**Background**

We are a small integrator. We build robotic welding cells to order, about 40 a year, each for a single metalwork shop. These shops weld long frames and compact assemblies in mixed batches, some by TIG with filler wire and some by MIG/MAG. They need a two-station cell in which one job is loaded while another is welded. We build and service the robot ourselves, so wearing parts must be catalogue items.

**Goals**

- Weld by either process at up to 400 A, and change between them unattended.
- Carry a 12 kg tool, rated at the outer face of the torch changer.
- One station takes frames up to 2.5 m × 0.8 m and 1,000 kg, with the centre of mass up to 100 mm off the turning axis.
- The other takes compact work up to 500 kg and presents any side except the seated one. Its centre of mass lies up to 150 mm off centre and 100 mm above the seat.
- Repeat within ±0.2 mm at the arc.
- Move the robot from one station to the other in under 2 s.

**Constraints**

- Floor area 6.2 m × 6.2 m, including all equipment outside the fence. Height 4.2 m.
- At most 3 t without work, on an ordinary shop floor with no pit.
- Supplies come out of the floor: 400 V three-phase at 63 A, 6 bar air and shielding gas.
- The torch changer is given: eight M4 screws and a 4 mm dowel on a 56 mm circle, with a 62 mm spigot round a 50 mm bore.
- Whoever loads one station must be shielded from the arc at the other, up to 1.9 m above the floor.
- Welding current must not pass through any bearing or gear.
- The open side of each station must keep the ISO 13855 distance, with a stopping time of 0.35 s.
- Spatter and grinding dust are everywhere.

The designer's answer:

**What the loads ask**

- Long work: 1,000 kg × 9.81 × 0.10 m = 981 N m about its axis.
- Compact work, turning with its axis level: 500 × 9.81 × 0.15 = 736 N m.
- Tool at the changer's outer face, 124 mm from the wrist centre: 12 × 9.81 × 0.124 = 14.6 N m.

**One arm in a lane between two bays**

1. One arm stands in the middle and turns to either bay. A turntable that swaps the stations would swing up to 1,500 kg of work at each change. The arm swings only itself and its tool.

2. Long work turns between a headstock and a tailstock, 3,081 mm face to face. Compact work sits on a turntable in a tilting cradle. The headstock's axis and the turntable's lie 1,330 and 1,320 mm from the arm.

3. Turning the frame brings each edge to the near side, so the wrist must come over the frame's end on its axis: √(1,330² + 1,330²) = 1,881 mm. The links give 150 + 760 + √(1,082² + 200²) = 2,010 mm to the wrist centre. An arm 300 mm shorter could not bring its wrist there.

4. The foot stands at 930 mm, which puts the shoulder at 1,435 mm. On the floor, the shoulder would lie at 505 mm, below the barrier that the arm must reach over.

**A barrier that opens without a pit**

5. A fixed apron shuts the lower half of each lane side. A screen behind it rises 1,000 mm to shut the upper half. A 2.97 m screen sliding sideways would need 5.9 m of run in a fence 5.1 m deep.

6. Sheet and tubes weigh about 37 + 21 = 58 kg, or 570 N. Two 40 mm rodless cylinders give 2 × 754 N at 6 bar. Air cylinders do not keep step by themselves, so two crossed ropes level the screen. The carriages lock when air is lost.

**Six axes, with the weight kept near the waist**

7. Base and turret are cast iron. Every cast link beyond the shoulder is A356, because the shoulder has no torque to spare. With links estimated at 35, 45, 20 and 4 kg, full stretch asks 9.81 × (35×0.38 + 45×0.78 + 20×1.5 + 4×1.86 + 12×1.98) ≈ 1,075 N m.

8. The three large axes use cycloidal reducers with their own main bearings. The wrist axes use strain-wave sets.

| Axis | Rated N m | Top speed | Motor speed |
|---|---|---|---|
| Waist | 550 | 210°/s | 4,515 rpm |
| Shoulder | 1,078 | 210°/s | 4,515 rpm |
| Elbow | 412 | 220°/s | 4,437 rpm |
| Roll | 36 | 435°/s | 5,438 rpm |
| Bend | 22 | 435°/s | 5,800 rpm |
| Twist | 16 | 700°/s | 5,833 rpm |

   The large motors may run at 5,000 rpm and the others at 6,000. Twelve M12 screws hold the lower arm by friction: 12 × 50 kN × 0.06 m × 0.15 = 5,400 N m, against a peak of 2,690.

9. The bend and twist motors lie across the fork and drive by belts in its two cheeks, which leaves the middle open. A lapped mitre pair turns the flange. Its 0.01 mm of backlash at a 40.5 mm radius becomes 0.10 mm at an arc 406 mm off the axis.

**Hoses that stay with their torches**

10. A hose threaded through the wrist could not be left behind with a parked torch. Each hose package therefore hangs from an overhead rail and a balancer. Only the changer's 6 mm air and signal line passes the hollow wrist, with a bow for bend and a swivel for twist.

11. The arm's harness makes rolling loops round the waist and two bows beside the lower arm. The wrist motors' leads part at couplings under the forearm cover.

**Positioners that turn the work and insulate it**

12. All three axes use a 9.6 N m servomotor and a 201:1 reducer. The motor can give 9.6 × 201 × 0.8 = 1,544 N m. The table is rated at 1,140 N m at its higher speed.

13. The tilt is the hard case. The table's face lies 138 mm above the tilt axis, so the work's centre is √(238² + 150²) = 281 mm away. That asks 1,380 N m, and the cradle with its table adds an estimated 50. Every millimetre of height costs torque, so the tongues that carry the cradle lie wholly below the tilt axis, with their tops 2 mm under it. Centred on the axis, they would lift the work by more than 20 mm.

14. The idle bearings may slide 1.5 mm each way. That takes a 40 K rise in a 3.08 m fixture: 3,080 × 12×10⁻⁶ × 40 = 1.5 mm.

15. A 3 mm laminate disc, bushes round the screws and a ceramic dowel insulate the table and faceplate from their reducers. Brushes take the return current. Six screws at 45 kN hold 6 × 45 × 0.06 × 0.2 = 3.2 kN m, against a peak of 3.0. That margin is thin and hangs on the laminate's friction: at the 0.15 taken between metals, they would hold only 2.4. Both drives' peak must be held to 1.6 kN m, and that of the tilt, whose six screws at 50 kN hold 2.7 without a laminate, to 1.8: 2.4 / 1.6 = 2.7 / 1.8 = 1.5. Brake stops under full load have to be checked against what the screws hold.

**Making 40 a year**

- Sand casting for the arm links, stands and cradle: one pattern each, 1.5° of draft, and 3 mm of stock on machined faces.
- Laser-cut plate and sawn tube, welded, for the pedestal, piers, portals and fence. The arm's seat is faced after welding.
- Turning for motor housings, shafts, trunnions and the tool flange.
- Nylon powder printing for the motor hood, duct cover, battery box, gear guard and screen shoes.
- Bought: motor windings, brakes, encoders, reducers, gears, bearings, cylinders, controller, torches and welding sets.

**Assembly and service**

1. Build each of the arm's motors on the bench. Its gear or pulley slides on over a key and is held by a screw, so no fitting force passes the bearings.
2. Join base, waist reducer and turret, and bolt them to the pedestal. Add the lower arm, casing and forearm.
3. On the bench, hang the wrist in the fork and shim its bearings. Fit the mitre gears, their guard and both belt drives, then bolt the fork to the forearm.
4. Set up the positioners, portals, screens, fence and cabinets, and run the cables.
5. Calibrate at the drilled zero marks. Belts are reached under one cover on each cheek, and grease goes in through nipples.

**Check against the brief**

- Both processes at 400 A, changed unattended: provided for by two parked torches and the changer; to be tested.
- 12 kg tool: the wrist meets it, 14.6 of 22 N m. The shoulder misses it at full stretch: links and tool ask 1,075 N m, and changer and harness take that past the rated 1,078, so the pose cannot be held for long. The shoulder must take the positioners' 1,600 N m reducer, on the same seat. That turns at 5,000 / 201 × 6 = 149°/s at most. Its six screws need new holes in the lower arm and hold only 2,700 N m, where the brake alone can ask 16 × 201 = 3,216, so a diamond-coated shim like the flexsplines' must treble their grip to 8,100. Bend and twist share 22 N m, so a 12 kg tool must stand less than 63 mm off the twist axis.
- 1,000 kg frame: drive torque met, 981 of 1,540 N m. Its 2.5 m length fits.
- 500 kg work: drive torque met, 736 of 1,140 N m turning and about 1,430 of 1,540 tilting. The tilt's margin is thin.
- Idle spindles under full load: to be tested. The tailstock's front bearing takes about 4.9 kN × 149 / 40 = 18 kN of its 23 kN static rating. The tilt's takes up to 5.3 × 165 / 40 = 22 kN. That leaves nothing for work set down hard, and the rear one, at 22 − 5.3 = 17 kN, has little left: all four must be cylindrical rollers of the same size, with ribs that hold both rings together (type NUP) and seals added.
- Every side but the seated one: met by ±135° of tilt and ±180° of turn, for work that stays within 440 mm of the tilt axis and fits the 560 mm between the stands.
- ±0.2 mm: to be tested. The mitre gears alone use 0.10 mm.
- Under 2 s between bays: to be tested. Half a turn at full speed takes 0.86 s, but a screen needs 1,000 / 300 = 3.3 s, so the next bay's must be down beforehand.
- Floor and height: met, 5.50 × 5.59 m and 3.64 m.
- 3 t: estimated at 2.45 t, to be weighed. No pit is needed.
- Torch changer's interface: met on the tool flange.
- Catalogue wearing parts: met for bearings, seals, belts, reducers and brushes. The bevel and mitre gears have special bodies and the screens' shoes are our own prints, so spares must be stocked. Bought slide strips must line the shoes' jaws; would you accept the gears as stocked specials?
- Spatter and dust: seals and covers close the arm's drives; to be tested.
- 63 A: met with one arc, 16 + 32 = 48 A. The 32 A socket box cannot be fully used meanwhile.
- Arc shield: partly met. Steel stands between the bays from 105 to 2,145 mm, but light passes under it and through 11 mm slits at a raised screen's ends. The welding bay's open side still faces the shop, and the rear door's panes are untinted, so a site needs curtains. The apron needs a skirt to the floor and the door tinted panes. Cover strips must shut the slits, and also the gap of 1,595 − 1,531 − 50 = 14 mm between the front portal's posts and the fence's.
- No current through bearings: missed at the tailstock, which has no insulation. The fixture must be insulated at that end. A monitor stops welding above 5 A of stray current.
- ISO 13855: missed. The light gates end at 1,020 mm, so the distance must be 1,600 × 0.35 + 1,200 = 1,760 mm. A frame 0.8 m wide comes to about 900 mm. Slowed motion near the gates lessens the risk, but the gates must rise to the fence's 2.2 m. At 30 mm resolution the frame then needs 1,600 × 0.35 + 8 × (30 − 14) = 688 mm.
- Full bend and twist speeds cannot always be combined. Where they add, twist falls to 720 − 435 = 285°/s.

**Low gates, leaking arc light and overworked joints**

The model that follows still has the old gates, shields, idle bearings, drive limits, shoulder reducer and shoes, and a bare tailstock. No cell may ship until these are put right.

design.py (build123d, millimetres) builds the pieces and their assembly, and ends with product, the parts list, where each made piece names the folder of its shop programs. Part 1 of 7:

FILE: design.py
"""Two-station TIG and MIG/MAG welding cell: a six-axis hollow-wrist arm, two positioners, two lifting screens and the fence."""

import math
from bisect import bisect
from collections import defaultdict, namedtuple
from contextlib import contextmanager
from functools import cache
from itertools import accumulate
from types import SimpleNamespace as Sizes

from build123d import *


# ---------------------------------------------------------------- sizes: shop standards
PITCH = {2: 0.4, 2.5: 0.45, 3: 0.5, 4: 0.7, 5: 0.8, 6: 1, 8: 1.25, 10: 1.5, 12: 1.75, 16: 2}  # ISO metric coarse
CLEAR = {2: 2.4, 2.5: 2.9, 3: 3.4, 4: 4.5, 5: 5.5, 6: 6.6, 8: 9, 10: 11, 12: 13.5, 16: 18}  # clearance holes
CAP_HEAD = {2: (3.8, 1.5), 2.5: (4.5, 2), 3: (5.5, 2.5), 4: (7, 3), 5: (8.5, 4), 6: (10, 5), 8: (13, 6), 10: (16, 8), 12: (18, 10), 16: (24, 14)}  # ISO 4762 head, key
BUTTON_HEAD = {4: (7.6, 2.2, 2.5), 5: (9.5, 2.75, 3), 6: (10.5, 3.3, 4)}  # ISO 7380 head, height, key
BEARINGS = {"685": (5, 11, 5), "688": (8, 16, 5), "6001": (12, 28, 8), "6002": (15, 32, 9), "6204": (20, 47, 14), "6205": (25, 52, 15)}
WAVE_WASHERS = {16: (15.6, 12.8, 0.2, 0.9), 28: (27.6, 23, 0.3, 1.4), 47: (46.6, 39.2, 0.6, 2.2)}  # by the bearing's outside: outer, inner, sheet, working height; 20, 40 and 90 N
WASHERS = {10: (10.5, 20, 2), 12: (13, 24, 2.5)}  # ISO 7089 bore, outside, thickness
KEY_SEAT = {2: 1.2, 4: 2.5, 6: 3.5, 8: 4}  # DIN 6885 depth in the shaft
STOCK, DRAFT, LEAD_IN, POCKET_CORNER = 3, 1.5, 0.5, 5.5  # on machined faces of castings; degrees; chamfer of seats; radius
TIGHT, SLIDING = 0.02, 0.04  # on the diameter: interference of a pressed seat, play of a pilot
O_RING = Sizes(cord=2, wide=2.7, deep=1.5, lead=1)  # a static seal, squeezed by a quarter; its bore's lead-in is twice what it stands proud
RIVET_NUT = Sizes(d=6, hole=9, head=10, long=14, thread=6.5)  # reduced head, flush in a countersink
UP, DOWN, RIGHT, LEFT, BACK, FRONT = (0, 0, 1), (0, 0, -1), (1, 0, 0), (-1, 0, 0), (0, 1, 0), (0, -1, 0)

# ---------------------------------------------------------------- sizes: the arm's axes and pose
FOOT_LEVEL = 930
SHOULDER_OUT, SHOULDER_UP, LOWER_ARM, ELBOW_OFFSET, FOREARM, WRIST = 150, 505, 760, 200, 1082, 100
LEAN, RISE = 20, 9

# ---------------------------------------------------------------- sizes: servomotors
# z = 0 is the mounting face, the shaft points to -z. Servo flanges, spigot in bolt circle: the 130 frame 110 in 145, the 80 frame 70 in 90, the 55 frame 40 in 63.
# The sockets are size 23 on an M20 entry and size 17 on an M16 entry; `angle` is the way that an angled one points.
BIG = Sizes(name="Large motor", side=130, corner=82, flange=12, pilot=110, pilot_h=6, pcd=145, bolt=8, mount=22, body=128, stator=110, gap=72, hub=36, collar=42, winding=7,
            seal=(25, 40, 7), lip=36, front="6205", front_at=5, rear="6204", stack_at=28, drive=24, reach=45, key=(8, 7, 25), tie=4, tie_pcd=119, tie_screw=30,
            spigot=2, shield=17, seat=TIGHT, brake=90, brake_h=34, brake_pcd=80, brake_bolt=4, brake_screw=40, brake_bore=19, brake_key=(6, 6, 14), encoder=50, encoder_h=14, ear=3,
            ear_pcd=60, ear_screw=8, stub=12, stub_screw=(4, 10), cap=108, cap_wall=3, cap_h=59, cap_end=6, cap_flange=5, socket=(20, 1.5), socket_at=38, socket_h=28, angle=FRONT,
            lead=4, lead_at=48, pins_at=39, edge=0.5, gear_screw=(8, 40), gear_web=25)
MEDIUM = Sizes(name="Roll motor", side=80, corner=52, flange=8, pilot=70, pilot_h=6, pcd=90, bolt=5, mount=16, body=79, stator=68, gap=44, hub=22, collar=26, winding=5,
               seal=(15, 26, 7), lip=22, front="6002", front_at=3, rear="6001", stack_at=18, drive=12, reach=28, key=(4, 4, 16), tie=3, tie_pcd=73.5, tie_screw=18,
               spigot=2, shield=9.5, seat=TIGHT / 2, brake=56, brake_h=22, brake_pcd=48, brake_bolt=3, brake_screw=30, brake_bore=8, brake_key=(2, 2, 10), encoder=30, encoder_h=10, ear=2,
               ear_pcd=36, ear_screw=6, stub=6, stub_screw=(3, 8), cap=66, cap_wall=2, cap_h=38, cap_end=4, cap_flange=3, socket=(16, 1.5), socket_at=21, socket_h=22, angle=BACK,
               lead=2, lead_at=29.5, pins_at=24, edge=0.3, gear_screw=(4, 16), gear_web=8)
SMALL = Sizes(name="Wrist motor", side=55, corner=36, flange=5, pilot=40, pilot_h=2.5, pcd=63, bolt=4, mount=10, body=54, stator=44, gap=27, hub=12, collar=16, winding=4,
              seal=(8, 16, 4), lip=13, front="688", front_at=3, rear="688", stack_at=13, drive=8, reach=30, key=(2, 2, 10), tie=2.5, tie_pcd=49, tie_screw=14,
              spigot=1.5, shield=6.5, seat=TIGHT / 2, brake=36, brake_h=20, brake_pcd=30, brake_bolt=2.5, brake_screw=25, brake_bore=6, brake_key=(2, 2, 8), encoder=22, encoder_h=9, ear=2,
              ear_pcd=27, ear_screw=6, stub=4, stub_screw=(2, 6), cap=44, cap_wall=1.5, cap_h=35, cap_end=4, cap_flange=3, socket=(16, 1.5), socket_at=10, socket_h=24, angle=None,
              lead=2, lead_at=19.2, pins_at=15, edge=0.3)
MAIN_MOTOR, SHOULDER_MOTOR, ROLL_MOTOR, WRIST_MOTOR = ("Main motor", 35), ("Shoulder motor", 75), ("Roll motor", 35), ("Wrist motor", 30)  # name, length of the stack
FRAME = {MAIN_MOTOR: BIG, SHOULDER_MOTOR: BIG, ROLL_MOTOR: MEDIUM, WRIST_MOTOR: SMALL}

# ---------------------------------------------------------------- sizes: reducers
# Cycloidal: z = 0 is the seat of the case's flange, the output looks up, the motor's face lies `motor` below. One dowel clocks the link on the output.
RV110 = Sizes(od=244, flange=22, pilot=210, pilot_h=10, body=204, case=50, out=160, face=55, rear=170, rear_h=30, pcd=226, bolt=10, bolts=8, out_pcd=120, out_bolt=12, outs=12, dowel=(10, 24), dowel_at=40, motor=60, ratio=129)
RV160 = Sizes(**{**vars(RV110), "outs": 6, "ratio": 201})  # the positioners' stronger unit, on the same mounting sizes
RV40 = Sizes(od=190, flange=18, pilot=160, pilot_h=8, body=156, case=42, out=120, face=46, rear=130, rear_h=22, pcd=175, bolt=8, bolts=8, out_pcd=90, out_bolt=10, outs=8, dowel=(8, 20), dowel_at=35, motor=42, ratio=121)
HOLLOW = Sizes(od=195, flange=16, body=160, spigot=20, rear=138, depth=44, face=32, out=134, pilot=70, bore=58, shaft=62, end=74, end_at=52, pcd=180, bolt=6, bolts=8, out_pcd=110, out_bolt=8, outs=6, in_pcd=65, in_bolt=4, dowel=(6, 12), dowel_at=44, seal=(55, 70, 8), seal_at=20, ratio=50)
CUP = Sizes(od=60, width=6.5, pcd=54, teeth=43.2, length=21.4, boss=27.2, boss_h=5, nose=3, pilot=2.5, bore=11, out_pcd=19, hub=18.8, hub_top=11, shaft=8, bolt=3, bolts=6, shim=0.2)  # cup set 17
BEND_RATIO, TWIST_RATIO = 80, 50
THIN, BELL_BEARING, CROSSED, FLANGE_SEAL = (50, 65, 7), (50, 66, 8), (60, 90, 13), (62, 75, 7)  # bore, outside, width
THIN_FLANGE = (68.5, 1.5)  # on the outer ring of a bend bearing
ROLL_GEARS = Sizes(module=2, ring=48, pinion=32, width=10, spiral=25, backlash=0.08, shim=0.5)  # ahead of the reducer, at up to 18 m/s in an oil bath; a shim sets each gear
MITRE = Sizes(module=1.5, teeth=54, width=7, spiral=0, backlash=0.01)  # after the reducer: a lapped pair, set by two shims to 0.1 at the arc
PULLEY = Sizes(teeth=30, od=27.9, flange=32, rim=1.2, width=12.7, groove=1.8)  # HTD 3M
BELT_WIDTH, BELT_BACK, BEND_CENTRES, TWIST_CENTRES = 9, 1.2, 330, 270

# ---------------------------------------------------------------- sizes: links
BASE = Sizes(side=375, foot=25, holes=335, drum=366, wall=11, top=197, floor=14, pillar=180, hollow=146, box=260, box_back=-280, box_top=130, window=(200, 76), window_at=66)
WAIST_SEAT = 215
TURRET = Sizes(skirt=200, deck=270, hub=130, wall=(66, 90), outlet=(152, 12), outlet_top=312, gland=(-150, -20), gland_top=330,
               outline=[(0, -20, 200), (175, -65, 30), (172, 55, 30), (0, 0, 192), (-172, 45, 32), (-175, -85, 40)])
SHOULDER_SEAT, ELBOW_SEAT = 90, 25  # where the reducers' flanges lie, right of the arm's middle
SHOULDER_HUB = Sizes(d=236, inner=124, outer=180, recess=146, web=20)
ELBOW_HUB = Sizes(d=184, inner=53, outer=108, recess=112, web=17)
# along the lower arm: place, inner and outer side, back and front, fullness
SHANK = [(20, 130, 174, -100, 100, 4), (110, 127, 180, -92, 88, 4), (200, 106, 180, -82, 68, 3.5), (330, 92, 172, -84, 44, 3.2), (450, 82, 160, -84, 38, 3.2),
         (570, 68, 140, -74, 44, 3.2), (670, 57, 116, -68, 62, 3.6), (745, 58, 103, -74, 74, 4)]
SHANK_WALL, CLAMP_AT, CLAMP_PAD, CLAMP_SCREWS = 10, 400, 174, 46
CORE_WINDOW, CORE_PLUGS = 44, ((102, 250), (72, 560))  # across; each plug's inner side and place
CASING = Sizes(hub=204, left=-60, neck=45, barrel=172, ring=197, rear=95, seat=257, room=144, mouth=86, apex=163, pad=80, pad_size=(116, 106), hood_end=217, cap=55, cap_pcd=112, drain=(98, 86))
TUBE = Sizes(d=82, bore=66, end=662, flange=12, collar=118, collar_pcd=100, pilot=60, rib=34, rib_top=44, duct=(318, 648), duct_top=72, duct_screws=(410, 510, 610), lead_hole=355, slot=(25, 56), notch=24)
# The wrist motors' leads part at couplings under the duct cover. Each of their ways passes a 19.2 plug beside the other lead
WRIST_LEAD = Sizes(d=8, apart=10, level=56, way=30, wall=-392, bush=6)
COUPLING = Sizes(d=19, long=60, x=9, screw=-4.5, foot=2, at=(460, 560))
FORK = Sizes(gap=54, floor=62, rim=80, cover=100, crotch=-222, chamber=(-378, -233), motors=58, bore=50, rim_width=9, screws=10,
             outline=[(0, 0, 55), (-250, -202, 300), (-372, 78, 20), (-362, 12, 30), (-240, -218, -200)])
TRUNNION = Sizes(spigot=66, flange=84, flange_h=4, pcd=75, seat=60, collar=70, bore=45.6, short=45.5, long=36, nose=(1.2, 0.7))
WRIST_BODY = Sizes(half=52.5, ear=100, gap=29, barrel=102, top=-30, bottom=-67, room=85, pocket=88, pocket_end=45, bearing=-52, pcd=96)
TOOL_FLANGE = Sizes(bore=50, spigot=62, pcd=56, bolt=4, dowel=(4, 12), gear_pcd=55, gear_pilot=3, gear_dowel=(3, 10))
CHANGER, PULLEY_AT, CONDUIT = (90, 24), 80, 26

# ---------------------------------------------------------------- sizes: fence, portals and screens
BAY, RETURN, JOG = 1055, 555, 855  # post pitches
REAR_LINE, FRONT_LINE, PORTAL_LINE = 2586, -1595, 1531
POST = Sizes(side=50, wall=3, high=2200, portal=3590, rows=(400, 950, 1300, 1550, 1900, 2150), panel_rows=(400, 1900))
FOOT = Sizes(wide=140, toe=50, high=110, thick=6, anchors=100)
BAR = Sizes(side=20, wall=2, low=150, middle=780, top=2190, pane=2, strip=2, screws=(200, 465, 730, *range(830, 2131, 260)), pitch=250)
DOOR = Sizes(wide=985, hinges=(300, 1620, 2020), screws=40, lock=1300, handle=116, grip=42, leaf=16, rows=(*BAR.screws[:4], 1020, 1210, 1500, 1710, 1920, 2130))
RAIL = Sizes(side=40, wall=2.5, slot=14, start=-2440, at=(-403, -239, 269))
TRAY = Sizes(wide=80, high=40, wire=4, step=150, level=2265, out=45)
SCREEN = Sizes(long=2970, lap=10, low=100, top=1150, tube=40, wall=2, sheet=1.5, stroke=1000)  # its sheet passes the apron with 3.5 between, too little for a finger
CYLINDER = Sizes(side=44, low=150, block=50, carriage=150, reach=26, thread=15)
RACK = Sizes(long=2170, shelves=(-2000, -1300), shelf=(640, 130), thick=5)

# ---------------------------------------------------------------- sizes: pedestal, positioners and equipment
PEDESTAL = Sizes(column=300, wall=8, sole=700, plate=25, skim=1, top=440, shelf=(230, 350, 410), rib=(170, 260), rib_thick=10)
STATION_X, HEAD_Y, TAIL_Y, SPINDLE_LEVEL = -1330, -1610, 1775, 1090
PIER = Sizes(top=380, foot=480, deep=220, high=850, thick=8, flange=70)
SOLE = Sizes(long=380, wide=190, thick=20, screws=(300, 140), shift=25)
STAND = Sizes(r=140, web=36, sole=44, foot=300, screws=(-100, 0, 100), bearing=(50, 90, 20), float=1.5)  # an idle spindle's outer rings slide so far each way: the reducer alone locates its axis
FACEPLATE = Sizes(d=380, thick=20, bar=(600, 150), tail_bar=(420, 160), screws=(280, 90), fixture=(430, 90), pins=260)
TILT_X, TILT_LEVEL, TILT_SEAT = 1320, 700, 280
TILT_BASE = Sizes(foot=45, low=60, high=180, wide=100, wall=6, across=464, span=750, beams=180, feet=295, bed=(820, 460), bed_shift=25, ground=19.5)
DUCT = Sizes(x=688, y=(-1560, -60), wide=120, high=100, flange=25, sheet=2)
LANE_DUCT = Sizes(**{**vars(DUCT), "x": 345, "y": (DUCT.y[0], -680)})  # to the pedestal
BRANCH_DUCT = Sizes(y=(0, 280), wide=50, high=25, flange=20, sheet=2)  # to a tool stand
TABLE = Sizes(d=490, thick=25, circles=((260, 8), (400, 16)), pins=440)
CRADLE = Sizes(end=193, drop=2, tongue=(76, 38, 66), root=6.5, screws=(165, 20), dowel=(10, 24))
HOOD = Sizes(side=170, wall=3, long=205, flange=210, screws=192, way=35, hand=(110, 70), cover=(142, 84), cover_screws=(126, 60))
CABINET = Sizes(wide=600, deep=400, front=-2410, left=(1045, 1680), feet=70, plinth=450, controller=760, desk=400, low=760, sheet=2, lip=25, sill=20, seal=2, foam=3, way=25, way_at=80, glands=(125, -205))
TIG_SET, MIG_SET = (-180, -2890), (780, -2676)  # middle of each set's front
TOOL_STANDS = {"Tall": (0, 1395, 1260), "Middle": (-240, -1160, 820), "Low": (100, -840, 760)}
CLEANER = Sizes(at=(285, 350), post=120, plate=10, screws=240)


# ================================================================ features
# thread: its depth; sink: (diameter, floor); pitch: a fine one; cone: a countersink; ream: to H7
Holes = namedtuple("Holes", "name up points d depth thread sink pitch cone ream", defaults=(0, None, 0, 0, False))
Seat = namedtuple("Seat", "name up at d depth fit lead", defaults=(False, LEAD_IN))  # a pocket from `at` down, round or (wide, high); a fit has a lead-in
Facing = namedtuple("Facing", "name up at size")  # a flat face through `at`; a round one if size is a number
Turned = namedtuple("Turned", "start outer inner edge nose", defaults=((), LEAD_IN, None))  # steps along z: (diameter, where it ends); nose: a taper at the start (long, deep)
LOW = (Align.CENTER, Align.CENTER, Align.MIN)


def plane(up, at=(0, 0, 0)):
    return Plane(origin=at, x_dir=BACK if abs(up[0]) > 0.9 else RIGHT, z_dir=up)


def circle(up, at, pcd, count, start=0):
    """Points on a bolt circle."""
    return [plane(up, at).from_local_coords(Vector(pcd / 2, 0, 0).rotate(Axis.Z, start + 360 * k / count)) for k in range(count)]


def corners(up, at, wide, high):
    return [plane(up, at).from_local_coords((u * wide / 2, v * high / 2, 0)) for u, v in ((1, 1), (-1, 1), (-1, -1), (1, -1))]


def moved(points, way, far):
    return [Vector(p) + Vector(way) * far for p in points]


def rounded(points):
    """A face through corners (u, v) or (u, v, radius)."""
    face = Face(Wire.make_polygon([(p[0], p[1], 0) for p in points]))
    for p in points:
        if len(p) > 2:
            face = face.fillet_2d(p[2], [min(face.vertices(), key=lambda v: math.dist((v.X, v.Y), p[:2]))])
    return face if face.normal_at().Z > 0 else -face


def wrapped(rounds, grow=0):
    """The face that a band encloses, laid anticlockwise round circles (u, v, radius); a negative radius presses it in."""
    rounds, runs, edges = [(Vector(u, v), r + grow) for u, v, r in rounds], [], []
    for (a, r), (b, s) in zip(rounds, rounds[1:] + rounds[:1]):
        out = (b - a).normalized().rotate(Axis.Z, -math.degrees(math.acos((r - s) / (b - a).length)))
        runs.append((a + out * r, b + out * s))
    for (p, q), (n, _) in zip(runs, runs[1:] + runs[:1]):
        edges += [Edge.make_line(p, q), Edge.make_tangent_arc(q, q - p, n)]
    return Face(Wire(edges))


def pad(at, face, height, edge=0, draft=DRAFT, back=0, mode=Mode.ADD):
    """A drafted pad on a plane, `height` up and `back` down from it, with its far edges rounded."""
    with BuildPart() as solid:
        for way, far in ((1, height), (-1, back)):
            if far:
                extrude(face if way > 0 else -face, amount=far, taper=draft)
        if edge:
            ends = solid.faces().filter_by(Plane.XY).sort_by(Axis.Z)
            fillet([e for f in [ends[-1]] * bool(height) + [ends[0]] * bool(back) for e in f.edges()], edge)
    return add(at * solid.part, mode=mode)


def ring(at, points, mode=Mode.ADD):
    """Revolves corners (radius, height[, fillet]) about a plane's normal."""
    return add(at * Solid.revolve(Plane.XZ * rounded(points), 360, Axis.Z), mode=mode)


def boss(at, pull, points):
    """A revolved boss whose axis lies in the parting; its two ends slope away from there like a roof."""
    r, (low, *_, high) = max(p[0] for p in points) + 1, sorted(p[1] for p in points)
    with BuildPart() as solid:
        ring(at, points)
        pad(Plane(origin=at.origin, x_dir=at.z_dir, z_dir=pull), Pos((low + high) / 2, 0) * Face.make_rect(high - low - 0.2, 3 * r), r, back=r, mode=Mode.INTERSECT)
    add(solid.part)


def blend(builder, radius):
    """Fillets the seam that the last feature made."""
    fillet(builder.edges(Select.NEW), radius)


def block(x, y, z, edge=0, mode=Mode.ADD):
    """A box between two values on each axis."""
    solid = Solid.make_box(x[1] - x[0], y[1] - y[0], z[1] - z[0], Plane((x[0], y[0], z[0])))
    return add(solid.fillet(edge, solid.edges()) if edge else solid, mode=mode)


def rod(up, at, d, length, mode=Mode.ADD):
    return add(Solid.make_cylinder(d / 2, length, plane(up, at)), mode=mode)


def oblong(wide, high, radius, at=(0, 0)):
    return rounded([(at[0] + u * wide / 2, at[1] + v * high / 2, radius) for u, v in ((1, 1), (-1, 1), (-1, -1), (1, -1))])


def profile(t):
    """The half section of a turned piece, anticlockwise from the inside of its lower end, with outside corners chamfered."""
    def side(steps):
        ends = [t.start] + [z for _, z in steps]
        return [(d / 2, z) for (d, _), a, b in zip(steps, ends, ends[1:]) for z in (a, b)]
    inner = side(t.inner or [(0, t.outer[-1][1])])
    sharp = [inner[0], *side(t.outer), *inner[:0:-1]]
    sharp = [p for p, q in zip(sharp, sharp[1:] + sharp[:1]) if p != q]
    sharp = [b for a, b, c in zip(sharp[-1:] + sharp, sharp, sharp[1:] + sharp[:1]) if not (a[0] == b[0] == c[0] or a[1] == b[1] == c[1])]
    out = []
    for a, b, c in zip(sharp[-1:] + sharp, sharp, sharp[1:] + sharp[:1]):
        u, v = Vector(a) - Vector(b), Vector(c) - Vector(b)
        if t.nose and b == (t.outer[0][0] / 2, t.start):
            out += [(b[0] - t.nose[1], b[1]), (b[0], b[1] + t.nose[0])]
        elif b[0] and t.edge and v.cross(u).Z > 0 and min(u.length, v.length) > 2.4 * t.edge:
            out += [(b[0] + w.X * t.edge, b[1] + w.Y * t.edge) for w in (u.normalized(), v.normalized())]
        else:
            out.append(b)
    return out


def turn(t, at=Plane.XY, mode=Mode.ADD):
    return ring(at, profile(t), mode)


def tapped(name, up, points, d, engaged):
    """Tapped two pitches past the screw's tip and drilled three further."""
    thread = engaged + 2 * PITCH[d]
    return Holes(name, up, points, d, thread + 3 * PITCH[d], thread)


def dowel_holes(up, points, dowel):
    """For one half of a dowel (diameter, length)."""
    return Holes("dowel holes", up, points, dowel[0], dowel[1] / 2 + 2, ream=True)


def zero_mark(up, at):
    """A drilled dimple. Set in line with its mate across a joint, it tells the motor's turn, and the encoder's stored angle does the rest"""
    return Holes("zero mark", up, [Vector(at) + Vector(up) * 0.5], 3, 1.5)


def pressed(d):
    """A shaft's seat for a bearing of that bore: k5 up to 30, m5 above."""
    return round(d + TIGHT / (1 if d > 30 else 2 if d > 10 else 4), 3)


def spigot_groove(d, high):
    """For an O-ring, half way along a spigot that hangs from z = 0."""
    end = (O_RING.wide - high) / 2
    return Turned(end - O_RING.wide, [(d + 2, end)], [(d - 2 * O_RING.deep, end)], 0)


def cutters(f):
    """What a feature takes away."""
    over = 2 * STOCK + 1
    if isinstance(f, Facing):
        outline = Face(Wire.make_circle(f.size / 2)) if isinstance(f.size, (int, float)) else Face.make_rect(*f.size)
        return [Solid.extrude(plane(f.up, f.at) * outline, Vector(f.up) * over)]
    if isinstance(f, Seat) and isinstance(f.d, tuple):
        return [Solid.extrude(plane(f.up, f.at).offset(-f.depth) * oblong(*f.d, POCKET_CORNER), Vector(f.up) * (f.depth + over))]
    if isinstance(f, Seat):
        r, c = f.d / 2, f.lead * f.fit
        points, places = [(0, -f.depth), (r, -f.depth), *[(r, -c), (r + c, 0)] * f.fit, (r + c, 0.01 if f.fit else over), (0, 0.01 if f.fit else over)], [f.at]
    else:
        r, core = f.d / 2, (f.d - (f.pitch or PITCH[f.d]) if f.thread else f.d) / 2
        points = [(0, -f.depth - core * math.tan(math.radians(20))), (core, -f.depth), *[(core, -f.thread), (r, -f.thread)] * bool(f.thread)]
        points += [(r, -f.sink[1]), (f.sink[0] / 2, -f.sink[1]), (f.sink[0] / 2, over), (0, over)] if f.sink else [*[(r, r - f.cone / 2)] * bool(f.cone), (max(r, f.cone / 2), 0.01), (0, 0.01)]
        places = f.points
    tool = Solid.revolve(Plane.XZ * rounded(points), 360, Axis.Z)
    return [plane(f.up, p) * tool for p in places]


def machine(features):
    for f in features:
        add(cutters(f), mode=Mode.SUBTRACT)


def threads(up, points, d, depth, male=False, pitch=None):
    """The threads of a bought unit, for the list of pieces."""
    return [{"male": male, "d": d, "pitch": pitch or PITCH[d], "from": list(Vector(p)), "to": list(Vector(p) - Vector(up) * depth)} for p in points]


def bore(up, points, d, depth):
    """Plain flat-ended holes in a bought unit."""
    add([Solid.make_cylinder(d / 2, depth, plane(tuple(-Vector(up)), p)) for p in points], mode=Mode.SUBTRACT)


def keyway(d, key, z0, z1):
    """The way for a parallel key in a hub, on its +x side."""
    block((0, d / 2 + key[1] - KEY_SEAT[key[0]] + 0.2), (-key[0] / 2, key[0] / 2), (z0, z1), mode=Mode.SUBTRACT)


def section(x, y0, y1, z0, z1, n, lean):
    """A link's outline across X: n = 2 is an ellipse, 6 nearly square; both halves lean in from the parting at z = 0."""
    y, half, edges = (y0 + y1) / 2, (y1 - y0) / 2, []
    for high in (z1, z0):
        draft, turns = lean * abs(high), [k * math.pi / 400 for k in range(401)]
        rise = [abs(math.sin(t)) ** (2 / n) if 0 < k < 400 else 0 for k, t in enumerate(turns)]
        fine = [Vector(x, y + (half - draft * r) * math.copysign(abs(math.cos(t)) ** (2 / n), math.cos(t)), high * r) for t, r in zip(turns, rise)]
        run = [0, *accumulate((b - a).length for a, b in zip(fine, fine[1:]))]
        spots = [(bisect(run, s := run[-1] * k / 12) - 1, s) for k in range(1, 12)]
        points = [fine[0], *(fine[i] + (fine[i + 1] - fine[i]) * ((s - run[i]) / (run[i + 1] - run[i])) for i, s in spots), fine[-1]]
        ways = [Vector(0, -draft, way * high).normalized() * (run[-1] / 12) for way in (1, -1)]
        edges.append(Edge.make_spline(points, ways, parameters=list(range(13)), scale=False))
    return Wire(edges)


def lofted(at, rows, wall=0, span=None, count=16):
    """A smooth solid through rows (x, y0, y1, z0, z1, n), or the room `wall` inside it, over a span of x."""
    rates = [[(v - u) / (b[0] - a[0]) for u, v in zip(a, b)] for a, b in zip(rows, rows[1:])]
    slopes = [rates[0], *([2 * p * q / (p + q) if p * q > 0 else 0 for p, q in zip(a, b)] for a, b in zip(rates, rates[1:])), rates[-1]]
    first, last = span or (rows[0][0], rows[-1][0])
    wires = []
    for x in (first + (last - first) * i / (count - 1) for i in range(count)):
        k = min(bisect([r[0] for r in rows], x), len(rows) - 1) - 1
        h = rows[k + 1][0] - rows[k][0]
        t = (x - rows[k][0]) / h
        r = [(1 + 2 * t) * (1 - t) ** 2 * a + t * (1 - t) ** 2 * h * p + t * t * (3 - 2 * t) * b + t * t * (t - 1) * h * q for a, b, p, q in zip(rows[k], rows[k + 1], slopes[k], slopes[k + 1])]
        wires.append(at * section(x, r[1] + wall, r[2] - wall, r[3] + wall, r[4] - wall, r[5], math.tan(math.radians(DRAFT))))
    return Solid.make_loft(wires)


def casting(blank, cores, features):
    """A casting as finished: its blank, less the cores, machined."""
    with BuildPart() as part:
        add(blank)
        for core in cores:
            add(core, mode=Mode.SUBTRACT)
        machine(features)
    return part.part


def turned(t, features=()):
    with BuildPart() as part:
        turn(t)
        machine(features)
    return part.part


# ================================================================ standard parts
def make_cap_screw(d, length):
    head, key = CAP_HEAD[d]
    tip = min(0.12 * d, 0.6)
    with BuildPart() as screw:
        ring(Plane.XY, [(0, -length), (d / 2 - tip, -length), (d / 2, tip - length), (d / 2, 0), (head / 2, 0), (head / 2, 0.9 * d), (head / 2 - 0.09 * d, d), (0, d)])
        with BuildSketch(Plane.XY.offset(d)):
            RegularPolygon(key / 2, 6, major_radius=False)
        extrude(amount=-0.55 * d, mode=Mode.SUBTRACT)
    return screw.part


def make_button_screw(d, length):
    head, high, key = BUTTON_HEAD[d]
    with BuildPart() as screw:
        with BuildSketch(Plane.XZ):
            with BuildLine():
                Polyline((0.22 * head, high), (0, high), (0, -length), (d / 2 - 0.5, -length), (d / 2, 0.5 - length), (d / 2, 0), (head / 2, 0), (head / 2, 0.15 * high))
                RadiusArc((head / 2, 0.15 * high), (0.22 * head, high), -0.6 * head)
            make_face()
        revolve(axis=Axis.Z)
        with BuildSketch(Plane.XY.offset(high)):
            RegularPolygon(key / 2, 6, major_radius=False)
        extrude(amount=-0.6 * high, mode=Mode.SUBTRACT)
    return screw.part


def make_set_screw(d, length):
    """ISO 4026, hanging from z = 0."""
    with BuildPart() as screw:
        ring(Plane.XY, [(0, -length), (0.38 * d, -length), (d / 2, 0.12 * d - length), (d / 2, 0), (0, 0)])
        with BuildSketch():
            RegularPolygon(d / 4, 6, major_radius=False)
        extrude(amount=-2, mode=Mode.SUBTRACT)
    return screw.part


def make_dowel(d, length):
    """ISO 2338 m6."""
    return turned(Turned(0, [(d + TIGHT / 2, length)], (), 0.1 * d))


def make_washer(bore_d, outside, thick):
    return turned(Turned(0, [(outside, thick)], [(bore_d, thick)], 0))


def make_wave_washer(outside, inside, thick, high):
    """Three waves, pressed to their working height."""
    wave, turns = (high - thick) / 2, [math.radians(a) for a in range(0, 360, 10)]
    rims = [Edge.make_spline([(d / 2 * math.cos(a), d / 2 * math.sin(a), wave + wave * math.cos(3 * a)) for a in turns], periodic=True) for d in (inside, outside)]
    with BuildPart() as washer:
        extrude(Face.make_surface_from_curves(*rims), amount=thick, dir=UP)
    return washer.part


def make_tapping_screw(d, length):
    with BuildPart() as screw:
        ring(Plane.XY, [(0, -length), (0.1 * d, -length), (d / 2, 0.8 * d - length), (d / 2, 0), (0.95 * d, 0), (0.95 * d, 0.83 * d, 0.35 * d), (0, 0.83 * d)])
        with BuildSketch(Plane.XY.offset(0.83 * d)):
            Rectangle(d, 0.2 * d)
            Rectangle(0.2 * d, d)
        extrude(amount=-0.5 * d, mode=Mode.SUBTRACT)
    return screw.part


def make_rivet_nut():
    """Swollen tight in its hole, under z = 0; the fold behind the wall is left off"""
    n, body = RIVET_NUT, (RIVET_NUT.hole + TIGHT) / 2
    with BuildPart() as nut:
        ring(Plane.XY, [(n.d / 2, -n.long), (body - 0.4, -n.long), (body, 0.4 - n.long), (body, body - n.head / 2), (n.head / 2, 0), (3.6, 0), (3.6, n.thread - n.long), (n.d / 2, n.thread - n.long)])
    return nut.part


def make_clinch_nut():
    """M4; its shank hangs in a 5.4 hole."""
    return turned(Turned(-0.9, [(5.4, 0), (7.9, 2)], [(4, 2)], 0))


def make_o_ring(bore_d):
    with BuildPart() as seal:
        Torus((bore_d + O_RING.cord) / 2, O_RING.cord / 2)
    return seal.part


def make_nut(flats, high, d):
    with BuildPart() as nut:
        with BuildSketch():
            RegularPolygon(flats / 2, 6, major_radius=False)
            Circle(d / 2, mode=Mode.SUBTRACT)
        extrude(amount=high)
    return nut.part


def make_key(wide, high, length):
    """DIN 6885 A, lying along x with its sole on z = 0."""
    with BuildPart() as key:
        with BuildSketch():
            SlotOverall(length, wide)
        extrude(amount=high)
        chamfer(key.faces().sort_by(Axis.Z)[0].edges() + key.faces().sort_by(Axis.Z)[-1].edges(), 0.3 if wide > 3 else 0.2)
    return key.part


def key_place(key, d, z):
    """In its way on the +x side of a shaft."""
    return Pos(d / 2 - KEY_SEAT[key[0]], 0, z) * Rot(0, 90, 0)


def ball_track(d, outside, wide, play=0):
    land, race = d + 0.32 * (outside - d) + 12 * play, d + 0.22 * (outside - d) + 2 * play
    return [(land, 0.4 * wide + play), (race, 0.6 * wide - play), (land, wide)]


def make_inner_ring(d, outside, wide):
    return turned(Turned(0, ball_track(d, outside, wide), [(d, wide)], 0.3))


def make_outer_ring(d, outside, wide):
    return turned(Turned(0, [(outside, wide)], ball_track(d, outside, wide, 0.05), 0.3))


def make_race(size, outer, flange=None):
    d, outside, wide = size
    middle, play = (d + outside) / 2, 0.05 * outer
    track = [(middle - 2 + 2 * play, 0.3 * wide - play), (middle + 1 + 2 * play, 0.7 * wide + play), (middle - 2 + 2 * play, wide)]
    rim = [(outside, wide - flange[1]), (flange[0], wide)] if flange else [(outside, wide)]
    return turned(Turned(0, rim, track, 0.3) if outer else Turned(0, track, [(d, wide)], 0.3))


def make_shaft_seal(d, outside, wide):
    """DIN 3760 A, free: its lip is under the shaft's size and its rubber case over the seat's."""
    r, rim, wall = d / 2 - 0.2, outside / 2 + 0.1, (outside - d) / 9
    with BuildPart() as seal:
        ring(Plane.XY, [(r + wall / 2, 0), (rim - 0.3, 0), (rim, 0.3), (rim, wide - 0.3), (rim - 0.3, wide), (rim - wall, wide), (rim - wall, wall), (r + 1.5 * wall, wall),
                        (r + 1.5 * wall, 0.85 * wide), (r + wall / 2, 0.85 * wide), (r, 0.7 * wide), (r, 0.55 * wide)])
    return seal.part


NIPPLE_THREAD = 5.5


def make_gland(g):
    """Body, seal and dome nut as one; it seats on z = 0."""
    with BuildPart() as gland:
        ring(Plane.XY, [(0, -g.thread), (g.d / 2, -g.thread), (g.d / 2, 0), (g.flats / 2 - 1, 0), (g.flats / 2 - 1, g.high, g.flats // 9), (0, g.high)])
        with BuildSketch():
            RegularPolygon(g.flats / 2, 6, major_radius=False)
        extrude(amount=0.64 * g.high)
        bore(UP, [(0, 0, g.high)], g.bore, g.high + g.thread)
    return gland.part


def make_vent_plug():
    """Comes out while grease is pumped in."""
    with BuildPart() as plug:
        turn(Turned(-NIPPLE_THREAD, [(6, 0), (10, 3)], (), 0.4))
        with BuildSketch(Plane.XY.offset(3)):
            RegularPolygon(1.5, 6, major_radius=False)
        extrude(amount=-4, mode=Mode.SUBTRACT)
    return plug.part


OIL_PLUG = Sizes(d=10, thread=8, collar=15, high=3, key=5)


def make_oil_plug():
    p = OIL_PLUG
    with BuildPart() as plug:
        turn(Turned(-p.thread, [(p.d, 0), (p.collar, p.high)]))
        with BuildSketch(Plane.XY.offset(p.high)):
            RegularPolygon(p.key / 2, 6, major_radius=False)
        extrude(amount=-p.key, mode=Mode.SUBTRACT)
    return plug.part


def make_grease_nipple():
    """Cone head for a grease gun's coupler, M6."""
    with BuildPart() as nipple:
        ring(Plane.XY, [(0, -NIPPLE_THREAD), (3, -NIPPLE_THREAD), (3, 3), (2.3, 4), (2.3, 6), (3.25, 7), (3.25, 8), (2, 10), (0, 10)])
        with BuildSketch():
            RegularPolygon(3.5, 6, major_radius=False)
        extrude(amount=3)
    return nipple.part


# ================================================================ servomotors
HUB_WEB = 2


def motor_groove(m):
    """The two larger frames shut a room of grease or oil with their pilot."""
    return spigot_groove(m.pilot, m.pilot_h)


def levels(motor):
    """Heights above the mounting face: end of the stack, rear bearing, end of the housing, brake, encoder, top of the cap."""
    m = FRAME[motor]
    stack = m.stack_at + motor[1]
    rear = stack + m.winding + 1
    end = rear + m.spigot
    return Sizes(stack=stack, rear=rear, end=end, brake=end + m.shield, encoder=end + m.shield + m.brake_h, top=end + m.shield + m.cap_h)


def housing_shape(motor):
    m, z = FRAME[motor], levels(motor)
    front = BEARINGS[m.front]
    return Turned(-m.pilot_h, [(m.pilot - 2 * SLIDING, 0), (2 * m.corner, m.flange), (m.body, z.end)],
                  [(m.seal[1], m.seal[2] - m.pilot_h), (m.lip, m.front_at), (front[1] + TIGHT, m.front_at + front[2]), (m.stator - 3, m.stack_at), (m.stator, z.end)], m.edge)


def housing_holes(motor):
    m, z = FRAME[motor], levels(motor)
    return [Holes("flange holes", DOWN, circle(DOWN, (0, 0, 0), m.pcd, 4, 45), CLEAR[m.bolt], m.flange + 0.5),
            tapped("tie threads", UP, circle(UP, (0, 0, z.end), m.tie_pcd, 4), m.tie, m.tie_screw - m.shield - m.cap_flange)]


def make_motor_housing(motor):
    m = FRAME[motor]
    with BuildPart() as housing:
        turn(housing_shape(motor))
        if m is not SMALL:
            turn(motor_groove(m), mode=Mode.SUBTRACT)
        Box(m.side, m.side, 400, mode=Mode.INTERSECT)
        machine(housing_holes(motor))
    return housing.part


def shield_shape(m):
    """z = 0 is the face on the housing. The rear bearing slides in it, against a wave washer."""
    d, outside, wide = BEARINGS[m.rear]
    return Turned(-m.spigot, [(m.stator - SLIDING, 0), (m.body, m.shield)], [(outside + TIGHT, wide + WAVE_WASHERS[outside][3] - m.spigot), ((d + outside) / 2, m.shield)], m.edge)


def shield_holes(m):
    top, through = (0, 0, m.shield), m.shield + m.spigot
    return [Holes("tie holes", UP, circle(UP, top, m.tie_pcd, 4), CLEAR[m.tie], m.shield + 0.5), Holes("lead hole", UP, [(0, -m.lead_at, m.shield)], 1.5 * m.lead, through + 0.5),
            tapped("brake threads", UP, circle(UP, top, m.brake_pcd, 3, 90), m.brake_bolt, m.brake_screw - m.brake_h if m is BIG else through)]


def make_motor_shield(m):
    return turned(shield_shape(m), shield_holes(m))


def make_lead_sleeve(m):
    """Guards the stator's lead where it passes the shield."""
    return turned(Turned(-m.spigot, [(1.55 * m.lead, m.shield)], [(m.lead + 0.1, m.shield)], 0))


def cap_shape(m):
    return Turned(0, [(m.body, m.cap_flange), (m.cap, m.cap_h)], [(m.cap - 2 * m.cap_wall, m.cap_h - m.cap_end), (0, m.cap_h)], m.edge)


def cap_holes(m):
    return [Holes("tie holes", UP, circle(UP, (0, 0, m.cap_flange), m.tie_pcd, 4), CLEAR[m.tie], m.cap_flange + 0.5),
            Holes("socket thread", UP, [(0, -m.socket_at, m.cap_h)], m.socket[0], m.cap_end + 5 * m.socket[1], m.cap_end + 2 * m.socket[1], pitch=m.socket[1])]


def make_motor_cap(m):
    return turned(cap_shape(m), cap_holes(m))


def drive_seat(m):
    """Gears and pulleys slide on by hand over the key, so that no fitting force passes the motor's bearings."""
    return m.drive - TIGHT / 2 * (m is not SMALL)


def shaft_shape(motor):
    m, z = FRAME[motor], levels(motor)
    front, rear = BEARINGS[m.front], BEARINGS[m.rear]
    return Turned(-m.reach, [(drive_seat(m), -m.pilot_h - 2), (pressed(front[0]), m.front_at + front[2]), (1.25 * front[0], m.stack_at - 3), (m.collar, m.stack_at), (m.hub - SLIDING, z.stack),
                             (1.25 * rear[0], z.rear), (pressed(rear[0]), z.rear + rear[2]), (m.brake_bore + m.seat, z.encoder - 2), (m.stub, z.encoder + m.encoder_h - 2 - HUB_WEB)], (), 0.3)


def gear_thread(m):
    d, length = m.gear_screw
    return tapped("gear thread", DOWN, [(0, 0, -m.reach)], d, length - m.gear_web)


def shaft_thread(motor):
    """For the central screws of the encoder's hub and of the gear."""
    m = FRAME[motor]
    d, length = m.stub_screw
    return [tapped("end thread", UP, [(0, 0, shaft_shape(motor).outer[-1][1])], d, length - HUB_WEB), *([] if m is SMALL else [gear_thread(m)])]


def shaft_keys(motor):
    """Each key with the diameter that it sits in and the height of its middle."""
    m = FRAME[motor]
    return [(m.key, m.drive, 2 + m.key[2] / 2 - m.reach), (m.brake_key, m.brake_bore, levels(motor).brake + 2 + m.brake_key[2] / 2)]


def keyed_shaft(shape, keys, features=()):
    with BuildPart() as shaft:
        turn(shape)
        machine(features)
        for (wide, high, length), d, z in keys:
            with BuildSketch(Plane.YZ.offset(d / 2 - KEY_SEAT[wide])):
                with Locations((0, z)):
                    SlotOverall(length, wide, rotation=90)
            extrude(amount=high, mode=Mode.SUBTRACT)
    return shaft.part


def make_motor_shaft(motor):
    return keyed_shaft(shaft_shape(motor), shaft_keys(motor), shaft_thread(motor))


def make_stator(motor):
    """Twelve teeth in a laminated ring, with the potted end windings."""
    m, z = FRAME[motor], levels(motor)
    with BuildPart() as stator:
        turn(Turned(m.stack_at - m.winding, [(m.stator - 5, m.stack_at), (m.stator - SLIDING, z.stack), (m.stator - 5, z.stack + m.winding)],
                    [(m.gap + 3, m.stack_at), (m.gap, z.stack), (m.gap + 3, z.stack + m.winding)], m.edge))
        with BuildSketch(Plane.XY.offset(m.stack_at)):
            with PolarLocations(m.gap / 2, 12):
                Rectangle(2.4, m.gap / 24)
        extrude(amount=motor[1], mode=Mode.SUBTRACT)
    return stator.part


def make_rotor(motor):
    """Eight magnets on a steel sleeve."""
    m, z = FRAME[motor], levels(motor)
    with BuildPart() as rotor:
        turn(Turned(m.stack_at, [(m.gap - 1, z.stack)], [(m.hub, z.stack)], 0.3))
        with BuildSketch(Plane.XY.offset(m.stack_at)):
            with PolarLocations(m.gap / 2, 8):
                Rectangle(m.gap / 8, m.gap / 24)
        extrude(amount=motor[1], mode=Mode.SUBTRACT)
    return rotor.part


def brake_disc(m, play=0):
    hub, high = 1.7 * m.brake_bore + 2 * play, m.brake_h
    return [(hub, 0.15 * high - play), (m.brake_pcd - 2 * m.brake_bolt + 2 * play, 0.3 * high + play), (hub, high if play else 0.6 * high)]


def encoder_ears(m, z):
    return circle(UP, (0, 0, z), m.ear_pcd, 2)


def make_brake_body(m):
    with BuildPart() as brake:
        turn(Turned(0, [(m.brake, m.brake_h)], brake_disc(m, 0.2), m.edge))
        bore(UP, circle(UP, (0, 0, m.brake_h), m.brake_pcd, 3, 90), CLEAR[m.brake_bolt], m.brake_h)
        bore(UP, encoder_ears(m, m.brake_h), m.ear, m.ear_screw)
    return brake.part


def make_brake_disc(m):
    with BuildPart() as disc:
        steps = brake_disc(m)
        turn(Turned(1, steps, [(m.brake_bore, steps[-1][1])], 0))
        keyway(m.brake_bore, m.brake_key, 0, m.brake_h)
    return disc.part


def encoder_disc(m, play=0):
    return [(2 * m.stub + 2 * play, 0.4 * m.encoder_h - play), (0.8 * m.encoder + 2 * play, 0.55 * m.encoder_h + play), (2 * m.stub + 2 * play, m.encoder_h - 2 + play)]


def make_encoder_body(m):
    with BuildPart() as encoder:
        Cylinder(m.encoder / 2, m.encoder_h, align=LOW)
        with BuildSketch():
            SlotCenterToCenter(m.ear_pcd, 2.4 * m.ear)
        extrude(amount=2)
        turn(Turned(0, encoder_disc(m, 0.3), (), 0), mode=Mode.SUBTRACT)
        bore(UP, encoder_ears(m, 2), CLEAR[m.ear], 2)
        bore(UP, [(0, 0, m.encoder_h)], CAP_HEAD[m.stub_screw[0]][0] + 1, 2)
    return encoder.part


def make_encoder_disc(m):
    return turned(Turned(0.5, encoder_disc(m), [(m.stub + TIGHT, m.encoder_h - 2 - HUB_WEB), (CLEAR[m.stub_screw[0]], m.encoder_h - 2)], 0))


def motor_plug(m):
    """Where the lead leaves the plug, from the socket's seat, and which way."""
    return (Vector(0, 0, m.socket_h - 0.65 * m.socket[0] - 0.5) + Vector(m.angle) * 32, m.angle) if m.angle else (Vector(0, 0, m.socket_h), UP)


def make_motor_socket(m):
    """A keyed socket for power, brake and encoder, with its mated plug."""
    d, (end, way) = m.socket[0], motor_plug(m)
    with BuildPart() as socket:
        turn(Turned(-m.cap_end, [(d, 0), (1.4 * d, 3), (1.2 * d, m.socket_h)], (), m.edge))
        if m.angle:
            turn(Turned(0, [(d, 16), (1.3 * d, 32)]), plane(way, (0, 0, end.Z)))
    return socket.part


SERVO_PLUG = Sizes(thread=23, socket=66, engaged=8, d=28, long=62, level=levels(SHOULDER_MOTOR).top - 25)  # the socket ends `socket` from the motor's axis


def make_servo_case():
    """The positioners' bought servomotor, on the large frame."""
    m, z = BIG, levels(SHOULDER_MOTOR)
    with BuildPart() as case:
        turn(Turned(-m.pilot_h, [(m.pilot - 2 * SLIDING, 0), (2 * m.corner, m.flange), (m.body, z.brake), (m.cap, z.top)], [(25.1, m.stack_at - 0.1), (m.gap, z.stack + 0.1), (0, z.top)]))
        turn(motor_groove(m), mode=Mode.SUBTRACT)
        Box(m.side, m.side, 600, mode=Mode.INTERSECT)
        bore(DOWN, circle(DOWN, (0, 0, 0), m.pcd, 4, 45), CLEAR[m.bolt], m.flange)
        turn(Turned(0, [(SERVO_PLUG.thread, SERVO_PLUG.socket)]), plane(FRONT, (0, 0, SERVO_PLUG.level)))
    return case.part


def make_servo_plug():
    """Its nut is tightened through the hood's hand hole."""
    p = SERVO_PLUG
    return turned(Turned(-p.engaged, [(p.d, p.long - p.engaged - 12), (p.d - 5, p.long - p.engaged)], [(p.thread, 0), (0, p.long - p.engaged)]))


def make_servo_shaft():
    m, z = BIG, levels(SHOULDER_MOTOR)
    with BuildPart() as shaft:
        turn(Turned(-m.reach, [(drive_seat(m), -m.pilot_h - 2), (25, m.stack_at), (m.gap - 1, z.stack)]))
        machine([gear_thread(m)])
        (wide, high, length), d, at = shaft_keys(SHOULDER_MOTOR)[0]
        with BuildSketch(Plane.YZ.offset(d / 2 - KEY_SEAT[wide])):
            with Locations((0, at)):
                SlotOverall(length, wide, rotation=90)
        extrude(amount=high)
    return shaft.part


# ================================================================ reducers, gears and belts
FACE_SEAL = 44  # bore of the O-ring that shuts the carrier's middle against the link


def carrier_steps(rv, play=0):
    """The carrier between its two angular-contact bearings, with the cycloid discs in the middle."""
    return [(rv.rear + 2 * play, -rv.pilot_h / 2 - play), (rv.rear + 12 + 2 * play, rv.case - 12 + play), (rv.out - SLIDING + 2 * play, rv.case if play else rv.face)]


def case_bolts(rv, z=0):
    return circle(UP, (0, 0, z), rv.pcd, rv.bolts, 180 / rv.bolts)


def output_bolts(rv, up=UP, at=None):
    return circle(up, at or (0, 0, rv.face), rv.out_pcd, rv.outs, 180 / rv.outs)


def output_dowel(rv, up=UP, at=None):
    """The dowel's hole in the output, or in the link whose face lies at `at`."""
    return dowel_holes(up, circle(up, at or (0, 0, rv.face), 2 * rv.dowel_at, 1), rv.dowel)


def make_cycloidal_case(rv):
    with BuildPart() as case:
        turn(Turned(-rv.pilot_h, [(rv.pilot - 2 * SLIDING, 0), (rv.od, rv.flange), (rv.body, rv.case)], carrier_steps(rv, 0.05)))
        turn(spigot_groove(rv.pilot, rv.pilot_h), mode=Mode.SUBTRACT)
        bore(UP, case_bolts(rv, rv.flange), CLEAR[rv.bolt], rv.flange)
    return case.part


def make_cycloidal_carrier(rv):
    with BuildPart() as carrier:
        turn(Turned(-rv.rear_h, carrier_steps(rv), [(37, rv.face)]))
        middle = FACE_SEAL + O_RING.cord
        turn(Turned(rv.face - O_RING.deep, [(middle + O_RING.wide, rv.face)], [(middle - O_RING.wide, rv.face)], 0), mode=Mode.SUBTRACT)
        bore(UP, output_bolts(rv), rv.out_bolt, 2 * rv.out_bolt)
        bore(UP, output_dowel(rv).points, rv.dowel[0], rv.dowel[1] / 2)
    return carrier.part


def make_input_gear(rv):
    """z = 0 is the motor's face, the gear points to -z. A sunk screw draws it against the shaft's end."""
    d = BIG.gear_screw[0]
    with BuildPart() as gear:
        turn(Turned(-80 if rv is RV40 else -95, [(24, -55), (36, -10)], [(CAP_HEAD[d][0] + 1, -BIG.reach - BIG.gear_web), (CLEAR[d], -BIG.reach), (BIG.drive, -10)]))
        keyway(BIG.drive, BIG.key, -BIG.reach, 0)
    return gear.part


def hollow_output(play=0):
    return [(HOLLOW.out + 10 + 2 * play, 22 + play), (HOLLOW.out + 2 * play, HOLLOW.face - 2 * bool(play))]


HOLLOW_RING = 10  # the O-ring lies half so far along the housing's spigot


def make_hollow_housing():
    h = HOLLOW
    with BuildPart() as housing:
        turn(Turned(-h.depth, [(h.rear, -h.spigot), (h.body - 2 * SLIDING, 0), (h.od, h.flange), (h.body, h.face - 2)], [(h.shaft + 0.1, -30.1), (116, 3.95), *hollow_output(0.05)]))
        turn(spigot_groove(h.body, HOLLOW_RING), mode=Mode.SUBTRACT)
        bore(UP, case_bolts(h, h.flange), CLEAR[h.bolt], h.flange)
    return housing.part


def make_hollow_output():
    h = HOLLOW
    with BuildPart() as output:
        turn(Turned(-28, [(114, 4), *hollow_output()], [(112, 4), (h.shaft + 0.1, h.seal_at), (h.pilot, h.face)]))
        bore(UP, output_bolts(h), h.out_bolt, 2 * h.out_bolt)
        bore(UP, output_dowel(h).points, h.dowel[0], h.dowel[1] / 2)
    return output.part


def hollow_input_bolts():
    return circle(DOWN, (0, 0, -HOLLOW.end_at), HOLLOW.in_pcd, 6)


def make_hollow_input():
    h = HOLLOW
    with BuildPart() as shaft:
        turn(Turned(-h.end_at, [(h.end, -h.depth - 0.1), (h.shaft, -30), (111, -14), (h.shaft, h.seal_at - 1)], [(h.bore, h.seal_at - 1)]))
        bore(DOWN, hollow_input_bolts(), h.in_bolt, 7.5)
    return shaft.part


def make_circular_spline():
    with BuildPart() as spline:
        turn(Turned(0, [(CUP.od - SLIDING, CUP.width)], [(CUP.teeth + 1.2, CUP.width)], 0.3))
        bore(UP, circle(UP, (0, 0, CUP.width), CUP.pcd, 2 * CUP.bolts), 3.5, CUP.width)
    return spline.part


def make_flexspline():
    floor = -CUP.length
    with BuildPart() as cup:
        turn(Turned(floor, [(CUP.boss - TIGHT, floor + CUP.nose), (CUP.teeth + 0.4, 0), (CUP.teeth + 1, CUP.width)], [(CUP.bore + TIGHT / 2, floor + CUP.boss_h), (CUP.teeth - 0.8, CUP.width)], 0))
        ring(Plane.XY, [(CUP.boss / 2, floor + CUP.nose + 0.7), (CUP.teeth / 2 - 0.4, floor + CUP.nose + 0.7), (CUP.teeth / 2 - 0.4, 0), (CUP.boss / 2, 0)], Mode.SUBTRACT)
        bore(DOWN, circle(DOWN, (0, 0, floor), CUP.out_pcd, CUP.bolts), 3.5, CUP.boss_h)
    return cup.part

def make_wave_generator():
    with BuildPart() as wave:
        turn(Turned(-1, [(CUP.hub, 0.3), (CUP.teeth - 0.9, CUP.width - 0.3), (CUP.hub, CUP.hub_top)], [(CUP.shaft, CUP.hub_top)], 0.3))
        keyway(CUP.shaft, SMALL.key, -1, CUP.hub_top)
    return wave.part


def bevel_teeth(g, teeth, mate, phase, hand=1):
    """Adds straight or spiral bevel teeth whose cone has its apex at the origin."""
    cone, pitch, thick = math.atan2(teeth, mate), g.module * teeth / 2, (math.pi * g.module - g.backlash) / 2
    toe, back = 1 - g.width * math.sin(cone) / pitch, pitch / math.cos(cone)
    base, involute = back * math.cos(math.radians(20)), lambda a: math.tan(a) - a
    flank = []
    for h in (-1.4, -0.5, 0, 0.5, 1):
        r = back + h * g.module
        half = r * (thick / 2 / back + involute(math.radians(20)) - involute(math.acos(min(base / r, 1))))
        flank.append((pitch + h * g.module * math.cos(cone), half, pitch / math.tan(cone) - h * g.module * math.sin(cone)))
    heel = [Vector(p) for p in flank] + [Vector(x, -y, z) for x, y, z in flank[::-1]]
    twist = lambda k: math.degrees(hand * math.tan(math.radians(g.spiral)) * math.log(k) / math.sin(cone))
    shares = (toe + 0.002, *[(toe + 1) / 2] * bool(g.spiral), 0.998)
    tooth = Solid.make_loft([Wire.make_polygon([(p * k).rotate(Axis.Z, twist(k)) for p in heel]) for k in shares], not g.spiral)
    add([tooth.rotate(Axis.Z, 360 * (k + phase) / teeth) for k in range(teeth)])


def bevel_root(module, teeth, mate, width):
    """Toe and heel of the root cone, as (radius, height)."""
    cone, pitch = math.atan2(teeth, mate), module * teeth / 2
    heel = (pitch - 1.25 * module * math.cos(cone), pitch / math.tan(cone) + 1.25 * module * math.sin(cone))
    return tuple(v * (1 - width * math.sin(cone) / pitch) for v in heel), heel


ROLL_BACK = CASING.seat - HOLLOW.end_at - CASING.apex  # apex to the reducer's input end
ROLL_WEB = 6  # under the ring gear's screws, with its shim
PINION_SHIM, PINION_SHOULDER = (MEDIUM.drive + 0.1, 18, ROLL_GEARS.shim), -MEDIUM.pilot_h - 2
# The pulleys slide on their shafts; a set screw bears on each one's key.
HUB_BORE, SET_SCREW, KEY_TOP = SMALL.drive + TIGHT, (3, 6), SMALL.drive / 2 - KEY_SEAT[SMALL.key[0]] + SMALL.key[1]
PULLEY_SCREW = (PULLEY.od / 2, 0, PULLEY.width / 2)


def make_roll_ring_gear():
    g = ROLL_GEARS
    toe, heel = bevel_root(g.module, g.ring, g.pinion, g.width)
    pilot, seat = (HOLLOW.end + TIGHT) / 2, ROLL_BACK - g.shim
    with BuildPart() as gear:
        ring(Plane.XY, [toe, heel, (heel[0], ROLL_BACK + 2), (pilot, ROLL_BACK + 2), (pilot, seat), (HOLLOW.bore / 2, seat),
                        (HOLLOW.bore / 2, ROLL_BACK - ROLL_WEB), (toe[0] - 1.5, ROLL_BACK - ROLL_WEB), (toe[0] - 1.5, toe[1])])
        bevel_teeth(g, g.ring, g.pinion, 0, -1)
        bore(UP, circle(UP, (0, 0, ROLL_BACK), HOLLOW.in_pcd, 6), CLEAR[HOLLOW.in_bolt], ROLL_WEB)
    return gear.part


def make_roll_gear_shim():
    thick = ROLL_GEARS.shim
    with BuildPart() as shim:
        turn(Turned(0, [(HOLLOW.end - 0.2, thick)], [(HOLLOW.bore, thick)], 0))
        bore(UP, circle(UP, (0, 0, thick), HOLLOW.in_pcd, 6), CLEAR[HOLLOW.in_bolt], thick)
    return shim.part


def make_roll_pinion():
    """It goes through the motor's pilot bore, on the motor's shaft. A sunk screw draws it against its shim on the shaft's shoulder."""
    g, m = ROLL_GEARS, MEDIUM
    (toe, heel), end, floor = bevel_root(g.module, g.pinion, g.ring, g.width), CASING.pad + PINION_SHOULDER - g.shim, CASING.pad - m.reach - 1
    d = m.gear_screw[0]
    with BuildPart() as gear:
        ring(Plane.XY, [(0, toe[1]), toe, heel, (heel[0], heel[1] + 3), (m.drive, heel[1] + 3), (m.drive, end), (m.drive / 2, end), (m.drive / 2, floor), (0, floor)])
        bevel_teeth(g, g.pinion, g.ring, 0.5)
        keyway(m.drive, m.key, floor, end)
        turn(Turned(toe[1] - 1, [(CAP_HEAD[d][0] + 1, CASING.pad - m.reach - m.gear_web), (CLEAR[d], floor)], (), 0), mode=Mode.SUBTRACT)
    return gear.part


CUP_FACE = TRUNNION.seat - CUP.length  # where the flexsplines' bosses lie, from the wrist's centre
CUP_SEAT, BELL_WEB = CUP_FACE - CUP.shim, 31
CUP_RIM = CUP_SEAT + CUP.pilot  # each boss is centred in a recess of its output


def cup_bolts(up):
    return circle(up, tuple(Vector(up) * CUP_SEAT), CUP.out_pcd, CUP.bolts)


def make_friction_shim():
    """Trebles the grip of a flexspline's six screws, to about 110 N m."""
    with BuildPart() as shim:
        turn(Turned(0, [(CUP.boss - 0.2, CUP.shim)], [(CUP.bore, CUP.shim)], 0))
        bore(UP, circle(UP, (0, 0, CUP.shim), CUP.out_pcd, CUP.bolts), 3.5, CUP.shim)
    return shim.part


def make_twist_pinion():
    """A bell that runs in a crossed roller bearing on the long trunnion and is screwed to the flexspline."""
    toe, heel = bevel_root(MITRE.module, MITRE.teeth, MITRE.teeth, MITRE.width)
    seat, web, race, rim, boss_r = TRUNNION.long, BELL_WEB, (BELL_BEARING[1] - TIGHT / 2) / 2, TRUNNION.long + BELL_BEARING[2], CUP.boss / 2
    with BuildPart() as gear:
        ring(Plane.XY, [(0, web), (race + 1.2, web), (race + 1.2, toe[1]), toe, heel, (heel[0], rim), (race, rim), (race, seat), (30, seat), (30, seat - 0.5),
                        (boss_r + 3, seat - 0.5), (boss_r + 3, CUP_RIM), (boss_r, CUP_RIM), (boss_r, CUP_SEAT), (0, CUP_SEAT)])
        bevel_teeth(MITRE, MITRE.teeth, MITRE.teeth, 0)
        bore(UP, cup_bolts(UP), CUP.bolt, CUP_SEAT - web)
    return gear.part


MITRE_FACE = 37  # apex to the hollow ring's screw face
BELL_SHIM, RING_SHIM = (THIN[0] + 0.1, THIN[0] + 5, TRUNNION.short - TRUNNION.long - BELL_BEARING[2]), (CROSSED[0] + 0.1, 70, 0.5)  # bore, outside, thickness
